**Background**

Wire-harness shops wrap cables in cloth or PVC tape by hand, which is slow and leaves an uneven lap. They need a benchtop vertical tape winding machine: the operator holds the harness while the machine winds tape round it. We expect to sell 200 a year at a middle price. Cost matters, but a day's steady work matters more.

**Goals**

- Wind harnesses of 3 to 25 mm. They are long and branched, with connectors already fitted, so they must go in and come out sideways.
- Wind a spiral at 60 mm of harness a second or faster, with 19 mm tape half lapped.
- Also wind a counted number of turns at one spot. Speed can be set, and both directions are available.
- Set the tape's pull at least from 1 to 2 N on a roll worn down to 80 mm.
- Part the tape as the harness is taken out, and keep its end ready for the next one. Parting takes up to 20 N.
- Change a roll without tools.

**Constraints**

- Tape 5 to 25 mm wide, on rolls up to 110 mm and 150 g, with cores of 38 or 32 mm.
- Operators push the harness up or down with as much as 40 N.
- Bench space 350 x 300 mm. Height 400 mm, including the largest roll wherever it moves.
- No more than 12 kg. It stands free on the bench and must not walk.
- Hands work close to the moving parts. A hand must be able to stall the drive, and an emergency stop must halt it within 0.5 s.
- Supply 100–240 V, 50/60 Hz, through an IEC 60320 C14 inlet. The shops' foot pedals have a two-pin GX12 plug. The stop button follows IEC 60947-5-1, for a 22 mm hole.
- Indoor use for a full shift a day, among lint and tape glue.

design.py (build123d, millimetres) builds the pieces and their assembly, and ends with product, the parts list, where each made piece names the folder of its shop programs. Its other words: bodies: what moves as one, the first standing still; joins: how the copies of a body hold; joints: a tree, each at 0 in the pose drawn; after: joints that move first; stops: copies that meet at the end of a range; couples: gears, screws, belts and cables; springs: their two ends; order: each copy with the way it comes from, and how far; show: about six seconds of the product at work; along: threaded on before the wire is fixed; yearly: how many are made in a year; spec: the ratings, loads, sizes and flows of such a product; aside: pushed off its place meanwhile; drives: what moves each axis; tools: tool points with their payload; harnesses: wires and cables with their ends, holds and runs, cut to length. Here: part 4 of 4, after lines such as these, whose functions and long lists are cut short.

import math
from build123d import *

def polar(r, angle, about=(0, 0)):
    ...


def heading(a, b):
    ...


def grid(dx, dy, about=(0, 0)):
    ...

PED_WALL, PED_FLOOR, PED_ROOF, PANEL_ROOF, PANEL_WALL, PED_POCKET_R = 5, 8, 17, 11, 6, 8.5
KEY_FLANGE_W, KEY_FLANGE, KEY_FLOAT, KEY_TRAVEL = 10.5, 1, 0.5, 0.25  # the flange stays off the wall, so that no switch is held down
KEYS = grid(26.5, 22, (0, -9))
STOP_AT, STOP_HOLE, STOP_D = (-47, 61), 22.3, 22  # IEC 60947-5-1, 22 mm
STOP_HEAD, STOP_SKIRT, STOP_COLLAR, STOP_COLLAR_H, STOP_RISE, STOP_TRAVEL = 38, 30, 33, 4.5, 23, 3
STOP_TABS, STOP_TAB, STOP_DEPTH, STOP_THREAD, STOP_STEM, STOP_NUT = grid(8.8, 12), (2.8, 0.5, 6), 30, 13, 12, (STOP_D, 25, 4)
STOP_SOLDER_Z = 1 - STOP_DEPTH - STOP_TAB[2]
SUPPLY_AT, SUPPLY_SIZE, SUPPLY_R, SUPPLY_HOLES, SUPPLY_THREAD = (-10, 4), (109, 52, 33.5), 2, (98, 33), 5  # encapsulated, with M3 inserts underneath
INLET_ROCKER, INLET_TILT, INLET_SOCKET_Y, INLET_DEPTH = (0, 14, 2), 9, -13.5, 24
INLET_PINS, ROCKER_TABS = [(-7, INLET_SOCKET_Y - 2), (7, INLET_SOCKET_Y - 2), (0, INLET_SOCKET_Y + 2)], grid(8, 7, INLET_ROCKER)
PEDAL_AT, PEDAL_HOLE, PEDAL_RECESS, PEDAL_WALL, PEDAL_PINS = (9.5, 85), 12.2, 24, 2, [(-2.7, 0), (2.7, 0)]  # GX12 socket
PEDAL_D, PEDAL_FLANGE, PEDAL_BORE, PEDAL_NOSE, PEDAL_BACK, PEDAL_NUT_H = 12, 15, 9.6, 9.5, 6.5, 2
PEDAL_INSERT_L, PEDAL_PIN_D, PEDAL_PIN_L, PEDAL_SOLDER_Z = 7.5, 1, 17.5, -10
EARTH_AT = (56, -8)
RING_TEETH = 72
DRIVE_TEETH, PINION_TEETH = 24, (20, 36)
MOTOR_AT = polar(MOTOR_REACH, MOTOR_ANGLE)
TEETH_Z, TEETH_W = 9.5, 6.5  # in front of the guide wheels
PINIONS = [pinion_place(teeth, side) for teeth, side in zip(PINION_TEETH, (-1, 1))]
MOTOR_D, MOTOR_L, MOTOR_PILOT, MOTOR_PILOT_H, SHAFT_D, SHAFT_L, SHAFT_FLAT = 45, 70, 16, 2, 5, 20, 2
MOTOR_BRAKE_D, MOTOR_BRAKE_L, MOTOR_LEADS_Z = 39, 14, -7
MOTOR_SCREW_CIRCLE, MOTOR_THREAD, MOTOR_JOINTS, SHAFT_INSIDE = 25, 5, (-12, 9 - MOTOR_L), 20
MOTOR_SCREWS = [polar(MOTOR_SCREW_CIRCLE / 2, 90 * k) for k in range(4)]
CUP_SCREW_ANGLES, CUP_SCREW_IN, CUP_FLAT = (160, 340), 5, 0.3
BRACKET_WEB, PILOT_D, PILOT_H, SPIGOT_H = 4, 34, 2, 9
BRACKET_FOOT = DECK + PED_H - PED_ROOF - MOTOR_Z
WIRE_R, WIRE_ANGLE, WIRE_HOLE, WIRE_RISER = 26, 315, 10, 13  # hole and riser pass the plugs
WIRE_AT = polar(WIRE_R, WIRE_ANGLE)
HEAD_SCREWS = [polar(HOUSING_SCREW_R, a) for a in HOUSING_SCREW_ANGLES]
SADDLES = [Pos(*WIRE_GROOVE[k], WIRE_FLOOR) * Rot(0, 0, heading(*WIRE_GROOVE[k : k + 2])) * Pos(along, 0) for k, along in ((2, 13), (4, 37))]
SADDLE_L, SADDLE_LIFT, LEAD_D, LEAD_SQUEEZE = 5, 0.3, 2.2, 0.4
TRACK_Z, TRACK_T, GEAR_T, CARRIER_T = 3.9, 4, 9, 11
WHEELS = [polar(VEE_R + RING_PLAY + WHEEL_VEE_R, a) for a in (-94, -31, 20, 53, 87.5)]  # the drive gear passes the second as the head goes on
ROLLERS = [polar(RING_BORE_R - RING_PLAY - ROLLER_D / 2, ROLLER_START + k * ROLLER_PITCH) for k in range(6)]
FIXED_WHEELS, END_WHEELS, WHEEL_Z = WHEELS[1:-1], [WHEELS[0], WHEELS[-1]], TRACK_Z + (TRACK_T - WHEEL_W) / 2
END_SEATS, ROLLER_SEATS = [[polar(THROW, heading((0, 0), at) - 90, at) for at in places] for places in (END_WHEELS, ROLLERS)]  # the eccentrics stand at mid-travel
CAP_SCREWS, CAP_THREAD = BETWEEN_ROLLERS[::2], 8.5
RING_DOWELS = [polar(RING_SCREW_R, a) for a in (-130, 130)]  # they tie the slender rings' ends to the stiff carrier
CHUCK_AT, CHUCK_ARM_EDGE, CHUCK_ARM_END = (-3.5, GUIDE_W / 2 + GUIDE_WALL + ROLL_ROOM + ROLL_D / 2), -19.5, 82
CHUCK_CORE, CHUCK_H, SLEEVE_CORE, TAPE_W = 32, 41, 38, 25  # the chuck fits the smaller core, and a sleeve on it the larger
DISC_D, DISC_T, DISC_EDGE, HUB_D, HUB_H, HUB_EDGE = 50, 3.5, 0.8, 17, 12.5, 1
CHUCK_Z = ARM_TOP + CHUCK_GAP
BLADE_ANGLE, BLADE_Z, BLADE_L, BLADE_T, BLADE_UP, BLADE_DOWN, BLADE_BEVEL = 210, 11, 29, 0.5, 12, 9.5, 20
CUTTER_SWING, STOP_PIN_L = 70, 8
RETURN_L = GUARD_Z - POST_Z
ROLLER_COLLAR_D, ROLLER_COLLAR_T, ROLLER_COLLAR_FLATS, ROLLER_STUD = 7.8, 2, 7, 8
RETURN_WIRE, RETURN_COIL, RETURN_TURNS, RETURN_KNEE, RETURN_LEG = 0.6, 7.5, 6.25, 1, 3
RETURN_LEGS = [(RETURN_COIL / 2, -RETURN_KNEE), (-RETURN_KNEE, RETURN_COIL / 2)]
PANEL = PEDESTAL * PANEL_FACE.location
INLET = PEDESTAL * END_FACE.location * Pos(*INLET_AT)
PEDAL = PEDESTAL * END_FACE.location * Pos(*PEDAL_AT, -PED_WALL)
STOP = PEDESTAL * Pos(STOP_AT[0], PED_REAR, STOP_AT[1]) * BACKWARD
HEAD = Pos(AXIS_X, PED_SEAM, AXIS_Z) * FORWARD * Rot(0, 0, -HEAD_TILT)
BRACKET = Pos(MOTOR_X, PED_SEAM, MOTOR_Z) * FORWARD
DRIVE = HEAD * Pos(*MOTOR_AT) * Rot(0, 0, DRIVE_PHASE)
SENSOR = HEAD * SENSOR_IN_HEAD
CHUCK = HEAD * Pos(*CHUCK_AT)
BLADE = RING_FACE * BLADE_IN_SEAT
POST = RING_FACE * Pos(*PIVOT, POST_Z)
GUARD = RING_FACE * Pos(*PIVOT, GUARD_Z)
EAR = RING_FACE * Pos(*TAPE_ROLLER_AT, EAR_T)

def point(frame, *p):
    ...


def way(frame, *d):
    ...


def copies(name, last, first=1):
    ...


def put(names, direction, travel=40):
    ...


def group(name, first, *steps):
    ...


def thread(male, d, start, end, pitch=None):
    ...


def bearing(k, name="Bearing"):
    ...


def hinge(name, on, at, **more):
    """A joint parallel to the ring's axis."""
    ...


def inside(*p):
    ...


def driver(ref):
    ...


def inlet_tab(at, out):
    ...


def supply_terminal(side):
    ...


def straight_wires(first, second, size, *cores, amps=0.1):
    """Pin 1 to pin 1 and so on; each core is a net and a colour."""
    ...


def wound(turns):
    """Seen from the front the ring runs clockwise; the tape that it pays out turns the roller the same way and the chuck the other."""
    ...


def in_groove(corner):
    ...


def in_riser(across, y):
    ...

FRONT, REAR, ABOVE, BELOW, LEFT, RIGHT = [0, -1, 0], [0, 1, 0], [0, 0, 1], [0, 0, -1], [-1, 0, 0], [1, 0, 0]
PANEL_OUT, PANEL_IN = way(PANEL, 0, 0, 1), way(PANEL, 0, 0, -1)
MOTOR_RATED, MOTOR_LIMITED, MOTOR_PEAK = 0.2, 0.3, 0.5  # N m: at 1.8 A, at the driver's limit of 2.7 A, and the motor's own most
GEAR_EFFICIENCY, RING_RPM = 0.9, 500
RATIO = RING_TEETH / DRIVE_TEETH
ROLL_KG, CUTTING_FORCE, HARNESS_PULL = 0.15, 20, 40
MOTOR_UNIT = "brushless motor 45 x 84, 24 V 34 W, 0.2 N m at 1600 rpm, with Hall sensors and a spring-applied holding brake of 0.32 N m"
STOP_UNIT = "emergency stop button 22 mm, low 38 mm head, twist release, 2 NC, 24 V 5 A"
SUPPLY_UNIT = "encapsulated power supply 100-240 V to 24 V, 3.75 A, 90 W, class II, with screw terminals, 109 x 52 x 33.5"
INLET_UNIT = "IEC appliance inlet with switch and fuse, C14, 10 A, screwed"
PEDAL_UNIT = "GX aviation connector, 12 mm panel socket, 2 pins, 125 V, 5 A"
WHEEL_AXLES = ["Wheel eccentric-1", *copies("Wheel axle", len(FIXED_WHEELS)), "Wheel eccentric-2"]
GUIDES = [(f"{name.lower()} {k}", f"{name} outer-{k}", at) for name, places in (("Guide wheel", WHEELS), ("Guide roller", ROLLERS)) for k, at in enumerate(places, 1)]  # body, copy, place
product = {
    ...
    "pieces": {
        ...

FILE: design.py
        "Emergency stop nut": {"bought": STOP_UNIT, "material": "brass", "finish": "nickel", "grams": 5, "threads": [thread(False, STOP_D, (0, 0, 0), (0, 0, STOP_NUT[2]), 1)]},
        "Power supply": {"bought": SUPPLY_UNIT, "material": "PBT case, potted", "finish": "black plastic", "grams": 260,
                         "threads": [thread(False, 3, (*p, 0), (*p, SUPPLY_THREAD)) for p in grid(*SUPPLY_HOLES)]},
        "Mains inlet": {"bought": INLET_UNIT, "material": "pa6", "finish": "black plastic", "grams": 28},
        "Mains rocker": {"bought": INLET_UNIT, "material": "pc", "finish": "red plastic", "grams": 1.5},
        "Pedal socket": {"bought": PEDAL_UNIT, "material": "zinc alloy, nickel plated", "finish": "nickel", "grams": 5.2, "threads": [thread(True, PEDAL_D, (0, 0, 0), (0, 0, PEDAL_NOSE), 1)]},
        "Pedal socket insert": {"bought": PEDAL_UNIT, "material": "phenolic", "finish": "black plastic", "grams": 0.6},
        "Pedal socket pins": {"bought": PEDAL_UNIT, "material": "brass, silver plated", "finish": "brass", "grams": 0.2},
        "Pedal socket nut": {"bought": PEDAL_UNIT, "material": "brass, nickel plated", "finish": "nickel", "grams": 1,
                             "threads": [thread(False, PEDAL_D, (0, 0, PEDAL_WALL), (0, 0, PEDAL_WALL + PEDAL_NUT_H), 1)]},
        "Motor": {"bought": MOTOR_UNIT, "material": "steel", "finish": "black paint", "grams": 660, "threads": [thread(False, 3, (*p, 0), (*p, -MOTOR_THREAD)) for p in MOTOR_SCREWS]},
        "Motor shaft": {"bought": MOTOR_UNIT, "material": "steel", "finish": "steel", "grams": 6},
    },
    "bodies": {
        "frame": ["Base plate-1"],
        "ring": ["Track ring-1", "Gear ring-1", "Carrier-1", *copies("Ring dowel", len(RING_DOWELS)), *copies("Ring screw", 4), "Magnet-1", "Harness guide-1", *copies("Guide screw", 3), "Felt-1",
                 "Chuck arm-1", "Weight arm-1", *copies("Arm screw", 4), "Counterweight-1", "Weight screw-1", "Chuck axle-1", "Axle screw-1", "Drag washer-1", "Hub washer-1", "Tension washer-1",
                 "Tension screw-1", "Cutter seat-1", *copies("Seat screw", 3), "Blade-1", *copies("Blade screw", 3), "Cutter post-1", "Return spring-1", "Guard washer-1", "Guard screw-1",
                 "Roller pin-1", "Roller washer-1", "Roller screw-1"],
        "chuck": ["Tape chuck-1", "Chuck bush-1", "Drag spring-1", "Pressure washer-1"],  # the hub washer, listed with the ring, may slip on either face
        "cutter": ["Blade guard-1", "Stop pin-1"],
        "tape roller": ["Tape roller-1"],
        "motor": ["Motor shaft-1", "Drive gear-1", "Gear set screw-1"],
        "small pinion": ["Small pinion-1", *copies("Bearing outer", 2)],
        "large pinion": ["Large pinion-1", *copies("Bearing outer", 4, 3)],
        **{body: [copy] for body, copy, _ in GUIDES},
        **{f"key {k}": [f"Key-{k}", f"Key switch button-{k}"] for k in range(1, len(KEYS) + 1)},
        "emergency stop": ["Emergency stop head-1"],
        "mains switch": ["Mains rocker-1"],
    },
    "joins": [
        ["Core sleeve-1", "Base plate-1", "rests"],
        ["Overlay-1", "Pedestal body-1", "glue"],
        ["Mains barrier-1", "Power supply-1", "glue"],  # adhesive tape
        ["Felt-1", "Cutter seat-1", "glue"],
        ["Magnet-1", "Carrier-1", "glue"],
        ["Stop pin-1", "Blade guard-1", "glue"],  # retaining compound
        ["Drag washer-1", "Chuck arm-1", "glue"],
        ["Pedal socket insert-1", "Pedal socket-1", "crimp"],
        ["Pedal socket pins-1", "Pedal socket insert-1", "press"],
        ["Display segments-1", "Display-1", "glue"],
        ["Display-1", "Panel board-1", "solder"],
        ["Hall switch-1", "Sensor board-1", "solder"],
        *[[name, "Panel board-1", "solder"] for name in copies("Key switch", 4)],
        *[[f"Key-{k}", f"Key switch button-{k}", "press"] for k in range(1, len(KEYS) + 1)],
        *[[name, "Gear housing-1", "press"] for name in ("Grease plug-1", *copies("Pinion axle", 2), *copies("Wheel axle", len(FIXED_WHEELS)))],
        *[[f"Wheel sleeve-{k}", axle, "glue"] for k, axle in enumerate(WHEEL_AXLES[1:-1], 2)],  # retaining compound, set with the sleeve pressed on the wheel
        *[[name, "Small pinion-1", "press"] for name in copies("Bearing outer", 2)],
        *[[name, "Large pinion-1", "press"] for name in copies("Bearing outer", 4, 3)],
        ["Chuck bush-1", "Tape chuck-1", "press"],
        ["Cutter post-1", "Cutter seat-1", "press"],
        # these dowels are m6 in H7, a transition fit: they are tapped in, and the next piece shuts them in
        *[[name, "Gear housing-1", "press"] for name in copies("Cover dowel", 2) + copies("Shoe dowel", 2)],
        *[[name, "Track ring-1", "press"] for name in copies("Ring dowel", len(RING_DOWELS))],
    ],
    "joints": [
        hinge("ring", "frame", point(HEAD, 0, 0, TRACK_Z + TRACK_T / 2)),
        hinge("motor", "frame", point(HEAD, *MOTOR_AT)),
        hinge("small pinion", "frame", point(HEAD, *PINIONS[0], TEETH_Z)),
        hinge("large pinion", "frame", point(HEAD, *PINIONS[1], TEETH_Z)),
        *[hinge(body, "frame", point(HEAD, *at, TRACK_Z + TRACK_T / 2)) for body, _, at in GUIDES],
        hinge("chuck", "ring", point(CHUCK, 0, 0, CHUCK_Z), holds_by=["Drag washer-1", "Pressure washer-1"]),
        hinge("cutter", "ring", point(GUARD, 0, 0), range=[0, CUTTER_SWING]),
        hinge("tape roller", "ring", point(EAR, 0, 0, ROLLER_COLLAR_T)),
        *[{"name": f"key {k}", "type": "slide", "on": "frame", "moves": f"key {k}", "at": point(PANEL, *p), "axis": PANEL_IN, "range": [0, KEY_TRAVEL]} for k, p in enumerate(KEYS, 1)],
        # the stop latches when pressed, and a twist of its head frees it; only the stroke is a joint
        {"name": "emergency stop", "type": "slide", "on": "frame", "moves": "emergency stop", "at": point(STOP, 0, 0, STOP_RISE), "axis": FRONT, "range": [0, STOP_TRAVEL]},
        {"name": "mains switch", "type": "hinge", "on": "frame", "moves": "mains switch", "at": point(INLET, *INLET_ROCKER), "axis": ABOVE, "range": [0, 2 * INLET_TILT]},
    ],
    "stops": [{"joint": "cutter", "at": at, "between": ["Stop pin-1", "Cutter seat-1"]} for at in (0, CUTTER_SWING)],
    "couples": [
        {"follows": "large pinion", "drive": "ring", "ratio": -RING_TEETH / PINION_TEETH[1], "between": ["Large pinion-1", "Gear ring-1"]},
        {"follows": "motor", "drive": "large pinion", "ratio": -PINION_TEETH[1] / DRIVE_TEETH, "between": ["Drive gear-1", "Large pinion-1"]},
        {"follows": "small pinion", "drive": "motor", "ratio": -DRIVE_TEETH / PINION_TEETH[0], "between": ["Small pinion-1", "Drive gear-1"]},
        # each wheel and roller coasts while the slot passes it or the ring leans away from it
        *[{"follows": body, "drive": "ring", "between": [copy, "Track ring-1"], "friction": True} for body, copy, _ in GUIDES],
    ],
    "springs": [
        {"copy": "Return spring-1", "from": ["ring", point(POST, *RETURN_LEGS[0], -RETURN_LEG)], "to": ["cutter", point(POST, *RETURN_LEGS[1], RETURN_L + RETURN_LEG)]},
    ],
    "drives": [{"joint": "ring", "by": ["Motor-1", "Motor shaft-1"], "rated": round(MOTOR_RATED * RATIO * GEAR_EFFICIENCY, 2),
                "peak": round(MOTOR_LIMITED * RATIO * GEAR_EFFICIENCY, 2), "speed": 6 * RING_RPM, "brake": True}],  # the braking resistor slows the ring; the motor's brake then holds it at home with 0.96 N m
    "tools": [{"on": "Tape chuck-1", "at": point(CHUCK, 0, 0, CHUCK_Z + DISC_T + TAPE_W / 2), "payload_kg": ROLL_KG}],
    # Supplies
    #   mains 100-240 V, 1 A: inlet, 2 A slow fuse, two-pole switch, power supply, all under the barrier; earth from the inlet to the earth screw
    #   24 V, 3.75 A: power supply to the driver board, which makes 5 V for controller, panel and sensors
    # Loads and inputs, all on the driver board
    #   motor, 24 V 1.8 A: three-phase MOSFET bridge with a current shunt and a braking resistor; phase and Hall leads through the bracket's riser
    #   holding brake, 24 V 0.2 A to release: a MOSFET switch; two leads beside the motor's
    #   emergency stop: one NC contact in the 24 V of the bridge, the other in that of the brake, where an input reads it and bars a restart
    #   home switch: input; three wires under the large pinion and down the riser
    #   pedal socket: input, two wires
    #   panel board with display and keys: four-wire serial lead
    # Commutation, speed, count, current limit, homing and the bar on a restart need the controller's firmware, which is left out
    "harnesses": [
        *[{"name": name, "after": "Mains inlet-1", "ends": {"inlet": inlet_tab(pin, out), "switch": inlet_tab(tab, out)},
           "runs": [["inlet", 40, "switch"]], "wires": straight_wires("inlet", "switch", "0.75 mm2", core, amps=1)}
          for name, pin, tab, out, core in (("Live link", INLET_PINS[0], ROCKER_TABS[0], FRONT, ("L", "brown")), ("Neutral link", INLET_PINS[1], ROCKER_TABS[2], REAR, ("N", "blue")))],
        {"name": "Mains", "after": "Power supply-1",  # the supply's leads are screwed on before it is pushed in
         "ends": {"live": inlet_tab(ROCKER_TABS[1], FRONT), "neutral": inlet_tab(ROCKER_TABS[3], REAR), "supply": supply_terminal(1)},
         "runs": [["live", 70, inside(66, -18, 40), "supply"], ["neutral", 65, inside(64, 28, 38), "supply"]],
         "wires": [["L switched", "live.1", "supply.1", "0.75 mm2 brown", 1], ["N switched", "neutral.1", "supply.2", "0.75 mm2 blue", 1]]},
        {"name": "Earth", "after": "Earth screw-1",
         "ends": {"inlet": inlet_tab(INLET_PINS[2], BELOW), "frame": {"on": "Earth screw-1", "by": "ring M4", "at": inside(*EARTH_AT, PED_FLOOR), "out": REAR, "row": ABOVE}},
         "runs": [["inlet", 40, "frame"]], "wires": [["PE", "inlet.1", "frame.1", "0.75 mm2 green-yellow"]]},
        {"name": "24 V", "after": "Power supply-1", "ends": {"supply": supply_terminal(-1), "driver": driver("J1") | {"after": "Driver plate screw-2"}},
         "runs": [{"via": ["supply", 120, inside(-72, -22, 34), inside(-30, -22, 48), "driver"], "cover": "sleeve"}],
         "wires": straight_wires("supply", "driver", "AWG20", ("+24V", "red"), ("GND", "black"), amps=2.1)},
        {"name": "Stop", "after": "Driver plate screw-2",
         "ends": {"driver": driver("J2"), "stop": {"on": "Emergency stop-1", "by": "solder", "at": point(STOP, 0, 0, STOP_SOLDER_Z), "out": FRONT,
                                                   "pins": {str(k): point(STOP, *p, STOP_SOLDER_Z) for k, p in enumerate(STOP_TABS, 1)}}},
         "runs": [{"via": ["driver", 85, inside(-22, -20, 64), "stop"], "cover": "shrink"}],  # the tube holds a wire whose joint breaks
         "wires": [["+24V", "driver.1", "stop.1", "AWG22 red", 2], ["VM", "driver.2", "stop.2", "AWG22 orange", 2],
                   ["+24V", "driver.3", "stop.3", "AWG22 red", 0.2], ["VB", "driver.4", "stop.4", "AWG22 violet", 0.2]]},
        {"name": "Panel", "after": "Driver plate screw-2", "ends": {"driver": driver("J3"), "panel": {"board": "Panel board-1", "ref": "J1"}},
         "runs": [{"via": ["driver", 115, inside(-45, -6, 88), "panel"], "cover": "twisted"}],
         "wires": straight_wires("driver", "panel", "AWG26", ("+5V", "red"), ("GND", "black"), ("SDA", "white"), ("SCL", "yellow"))},
        {"name": "Pedal", "after": "Driver plate screw-2",
         "ends": {"driver": driver("J6"), "socket": {"on": "Pedal socket pins-1", "by": "solder", "at": point(PEDAL, 0, 0, PEDAL_SOLDER_Z), "out": LEFT,
                                                     "pins": {str(k): point(PEDAL, *p, PEDAL_SOLDER_Z) for k, p in enumerate(PEDAL_PINS, 1)}}},
         "runs": [{"via": ["driver", 80, inside(52, -14, 76), "socket"], "cover": "shrink"}], "wires": straight_wires("driver", "socket", "AWG26", ("PEDAL_IN", "white"), ("GND", "black"), amps=0.01)},
        {"name": "Motor", "after": "Motor bracket-1",  # the plugs go down the riser before the motor goes into its well
         "ends": {"motor": {"on": "Motor-1", "by": "lead", "at": point(BRACKET, *polar(MOTOR_D / 2, WIRE_ANGLE), MOTOR_LEADS_Z - BRACKET_WEB), "out": BELOW},
                  **{end: driver(ref) | {"after": "Bracket screw-2"} for end, ref in (("phases", "J7"), ("halls", "J5"), ("brake", "J8"))}},
         "holds": {"fork": {"at": in_riser((0, -1), BRACKET_FOOT - 4), "along": BELOW}},
         "runs": [["motor", 45, in_riser((0, -1), WIRE_AT[1] - 10), "fork", 45, "phases"], ["fork", 40, "halls"], ["fork", 70, "brake"]],
         "wires": [*straight_wires("motor", "phases", "AWG22", ("W", "blue"), ("U", "yellow"), ("V", "green"), amps=1.8),
                   ["VB", "motor.9", "brake.1", "AWG26 violet", 0.2], ["BRAKE", "motor.10", "brake.2", "AWG26 grey", 0.2],
                   *[[net, f"motor.{k + 3}", f"halls.{k}", f"AWG26 {colour}", 0.03]
                     for k, (net, colour) in enumerate((("GND", "black"), ("+5V", "red"), ("H1", "yellow"), ("H2", "green"), ("H3", "blue")), 1)]]},
        {"name": "Home switch", "after": "Sensor screw-2",
         "ends": {"sensor": {"board": "Sensor board-1", "ref": "J1", "out": REAR, "after": "Hall switch-1"}, "driver": driver("J4") | {"after": "Housing screw-4"}},
         "holds": {f"saddle {k}": {"by": "Wire cover-1", "at": point(HEAD * saddle, 0, 0, (LEAD_D - LEAD_SQUEEZE) / 2), "along": way(HEAD * saddle, 1, 0, 0), "after": "Wire cover-1"}
                   for k, saddle in enumerate(SADDLES, 1)},
         "runs": [{"via": ["sensor", 35, *[in_groove(k) for k in (1, 2)], "saddle 1", 80, *[in_groove(k) for k in (3, 4)], "saddle 2", 120, in_groove(5),
                           point(BRACKET, *WIRE_AT, 0), in_riser((0, 3), WIRE_AT[1] - 8), in_riser((0, 3), BRACKET_FOOT), "driver"], "cover": "sleeve"}],
         "wires": straight_wires("sensor", "driver", "AWG28 PTFE", ("GND", "black"), ("+5V", "red"), ("HOME", "white"), amps=0.01)},
    ],
    # Every thread on the ring, but for the tension screw, goes in with threadlocker; so do the screws in the gear housing and the eccentrics' nuts
    "order": [
        {"put": ["Pedestal body-1"]},
        group("panel", "Panel board-1", put(["Display-1", "Display segments-1"], PANEL_OUT),
              *[put([f"Key switch-{k}", f"Key switch button-{k}"], PANEL_OUT) for k in range(1, len(KEYS) + 1)], put(copies("Key", 4), PANEL_OUT)),
        {"put": copies("Panel spacer", 4), "path": [way(PANEL, 0, 0, -16), [0, -70, 0]]},
        {"put": ["@panel"], "path": [way(PANEL, 0, 0, -16), [0, -70, 0]]},
        {"put": copies("Panel screw", 4), "path": [way(PANEL, 0, 0, -20), [0, -70, 0]]},

        put("Overlay-1", PANEL_OUT),
        put(["Emergency stop-1", "Emergency stop head-1"], REAR, 60),
        put("Emergency stop nut-1", FRONT, 70),
        {"group": "inlet", "steps": [{"put": ["Mains inlet-1", "Mains rocker-1"]}]},
        put("@inlet", RIGHT, 50),
        put(copies("Inlet screw", 2), RIGHT),
        {"put": ["Earth washer-1"], "path": [[0, 0, 12], [0, -40, 0]]},
        {"put": ["Earth screw-1"], "path": [[0, 0, 12], [0, -40, 0]]},
        {"put": ["Pedal socket-1", "Pedal socket insert-1", "Pedal socket pins-1"], "path": [[-14, 0, 0], [0, -50, 0]]},
        put("Pedal socket nut-1", RIGHT),
        put("Power supply-1", FRONT, 70),
        put(copies("Supply screw", 4), BELOW),
        {"put": ["Mains barrier-1"], "path": [[0, 0, 2], [0, -70, 0]]},
        group("driver", "Driver plate-1", put(copies("Standoff washer", 4), FRONT), put(copies("Standoff", 4), FRONT), put("Driver board-1", FRONT), put(copies("Board screw", 4), FRONT)),
        put("@driver", FRONT, 70),
        put(copies("Driver plate screw", 2), REAR),
        group("base", "Base plate-1", put(copies("Foot", 4), BELOW), put(copies("Foot screw", 4), BELOW)),
        put("@base", BELOW),
        put(copies("Flange screw", 4), ABOVE, 140),

        group("drive", "Motor bracket-1", put(["Motor-1", "Motor shaft-1"], REAR, 60), put(copies("Motor screw", 4), FRONT), put("Drive gear-1", FRONT),
              put("Gear set screw-1", way(DRIVE, 1, 0, 0), 60)),
        put("@drive", ABOVE),
        put(copies("Bracket screw", 2), REAR, 70),

        # the head is built on the bench, lying on its back, and turned by hand before it goes over the drive gear
        group("sensor", "Sensor board-1", put("Hall switch-1", FRONT)),
        group("small pinion", "Small pinion-1", put(bearing(1), REAR), put("Bearing spacer-1", FRONT), put(bearing(2), FRONT)),
        group("large pinion", "Large pinion-1", put(bearing(3), REAR), put("Bearing spacer-2", FRONT), put(bearing(4), FRONT)),
        *[group(f"wheel {k}", axle, put(bearing(k, "Guide wheel"), FRONT), put(f"Wheel sleeve-{k}", FRONT)) for k, axle in enumerate(WHEEL_AXLES, 1)],
        *[group(f"roller {k}", f"Roller axle-{k}", put(bearing(k, "Guide roller"), FRONT), put(f"Roller sleeve-{k}", FRONT)) for k in range(1, len(ROLLERS) + 1)],
        group("track", "Track ring-1", put(copies("Ring dowel", len(RING_DOWELS)), FRONT),
              *[put(f"@wheel {k}", way(HEAD, *polar(1, heading((0, 0), at)))) for k, at in zip((1, len(WHEELS)), END_WHEELS)]),
        group("guard", "Blade guard-1", put("Stop pin-1", FRONT)),
        group("cutter", "Cutter seat-1", {"put": ["Felt-1"], "path": [way(HEAD, -1, 3, 0), [0, -50, 0]]},
              *[put(name, FRONT, 60) for name in ("Cutter post-1", "Roller pin-1", "Tape roller-1", "Roller washer-1", "Roller screw-1")],
              put("Blade-1", way(BLADE, 1, 0, 0)), put(copies("Blade screw", 3), way(BLADE, 1, 0, 0)),
              # the guard takes the spring's leg, winds it up and is then pushed home
              *[put(name, FRONT, 60) for name in ("Return spring-1", "@guard", "Guard washer-1", "Guard screw-1")]),
        group("carrier", "Carrier-1", put("Magnet-1", way(SENSOR, 1, 0, 0)), put("Harness guide-1", FRONT), put(copies("Guide screw", 3), FRONT, 60),
              put("@cutter", FRONT, 60), put(copies("Seat screw", 3), REAR)),
        group("weight", "Weight arm-1", put("Counterweight-1", FRONT), put("Weight screw-1", REAR)),
        group("tape chuck", "Tape chuck-1", put("Chuck bush-1", FRONT)),
        group("chuck", "Chuck arm-1", put("Chuck axle-1", FRONT), put("Axle screw-1", REAR),
              *[put(name, FRONT, 60) for name in ("Drag washer-1", "Pressure washer-1", "Drag spring-1", "@tape chuck", "Hub washer-1", "Tension washer-1", "Tension screw-1")]),
        # the track goes in between its end wheels, and is drawn toward the mouth while the fixed wheels are pressed in;
        # the eccentrics are set and locked once cap and cover are tight, the middle rollers first and the end wheels last;
        # the play is checked again with the carrier on, through whose slot the rollers' nuts are reached
        group("head", "Gear housing-1", *[put(copies(name, 2), FRONT) for name in ("Pinion axle", "Cover dowel", "Shoe dowel")], put("Grease plug-1", REAR), put("@track", FRONT),
              *[put(f"@wheel {k}", FRONT) | {"aside": dict.fromkeys(["Track ring-1", *copies("Ring dowel", len(RING_DOWELS))], way(HEAD, -3, 0, 0))} for k in range(2, len(WHEELS))],
              *[put(f"@roller {k}", FRONT) for k in range(1, len(ROLLERS) + 1)],
              *[put(names, FRONT) for names in (copies("Sensor spacer", 2), "@sensor", copies("Sensor screw", 2), "Wire cover-1", copies("Wire cover screw", 2),
                                                "@small pinion", "@large pinion", copies("Pinion shim", 2), "Gear ring-1", "Shoe cap-1", copies("Shoe cap screw", len(CAP_SCREWS)),
                                                "Gear cover-1", [*copies("Cover screw", 3), "Lower cover screw-1"], copies("Eccentric nut", len(END_SEATS + ROLLER_SEATS)))],
              *[put(names, FRONT, 70) for names in ("@carrier", copies("Ring screw", 4), "@weight", "@chuck", copies("Arm screw", 4))]),
        put("@head", FRONT),
        put(copies("Housing screw", len(HEAD_SCREWS)), REAR, 90),

        put("Motor cover-1", REAR, 80),
        *[put(f"Motor cover screw-{k}", way(BRACKET, *polar(1, a)), 70) for k, a in enumerate(CUP_SCREW_ANGLES, 1)],
        put("Pedestal cover-1", FRONT, 120),
        put(copies("Pedestal screw", 2), FRONT),
        {"put": copies("Flange screw", 8, 5), "path": [[0, 0, 40], [0, -90, 0]]},
        put("Core sleeve-1", ABOVE),
    ],
    "show": [
        {"move": {"mains switch": 2 * INLET_TILT}, "seconds": 0.3},
        *[{"move": {"key 4": travel}, "seconds": 0.15} for travel in (KEY_TRAVEL, 0)],
        {"move": wound(3), "seconds": 3, "steady": True},
        {"move": wound(4), "seconds": 1.5},  # a slow last turn brings the slot to the mouth
        *[{"move": {"cutter": swing}, "seconds": 0.5} for swing in (CUTTER_SWING, 0)],  # the tape presses the guard away and is cut
        {"move": {"emergency stop": STOP_TRAVEL}, "seconds": 0.3},
    ],
    "spec": {
        "size": [300, 250, 330],
        "grams": 10000,
        "volts": 230,  # anything from 100 to 240
        "watts": 60,
        "mates": [["Pedestal body-1", "22 hole", point(STOP, 0, 0), REAR]],
        "work": [{"drive": "cutter", "by": "finger", "out": "cutter", "travel": CUTTER_SWING}],
        "loads": [{"on": "Tape chuck-1", "newtons": round(ROLL_KG * math.hypot(*CHUCK_AT) / 1000 * (RING_RPM * math.pi / 30) ** 2), "way": way(HEAD, 0, 1, 0)},  # a full roll at top speed
                  {"on": "Cutter seat-1", "newtons": HARNESS_PULL, "way": BELOW},  # the operator leans the harness on the lower jaw
                  {"on": "Harness guide-1", "newtons": HARNESS_PULL, "way": ABOVE},  # or lifts it against the upper
                  {"on": "Blade-1", "newtons": CUTTING_FORCE, "way": way(BLADE, 0, 1, 0), "at": point(BLADE, 0, -BLADE_UP, BLADE_L / 2)},  # the tape, drawn down over the teeth
                  {"joint": "ring", "newton_metres": round(MOTOR_PEAK * RATIO * GEAR_EFFICIENCY, 2)}],  # the ring stalled, with no current limit
    },
}
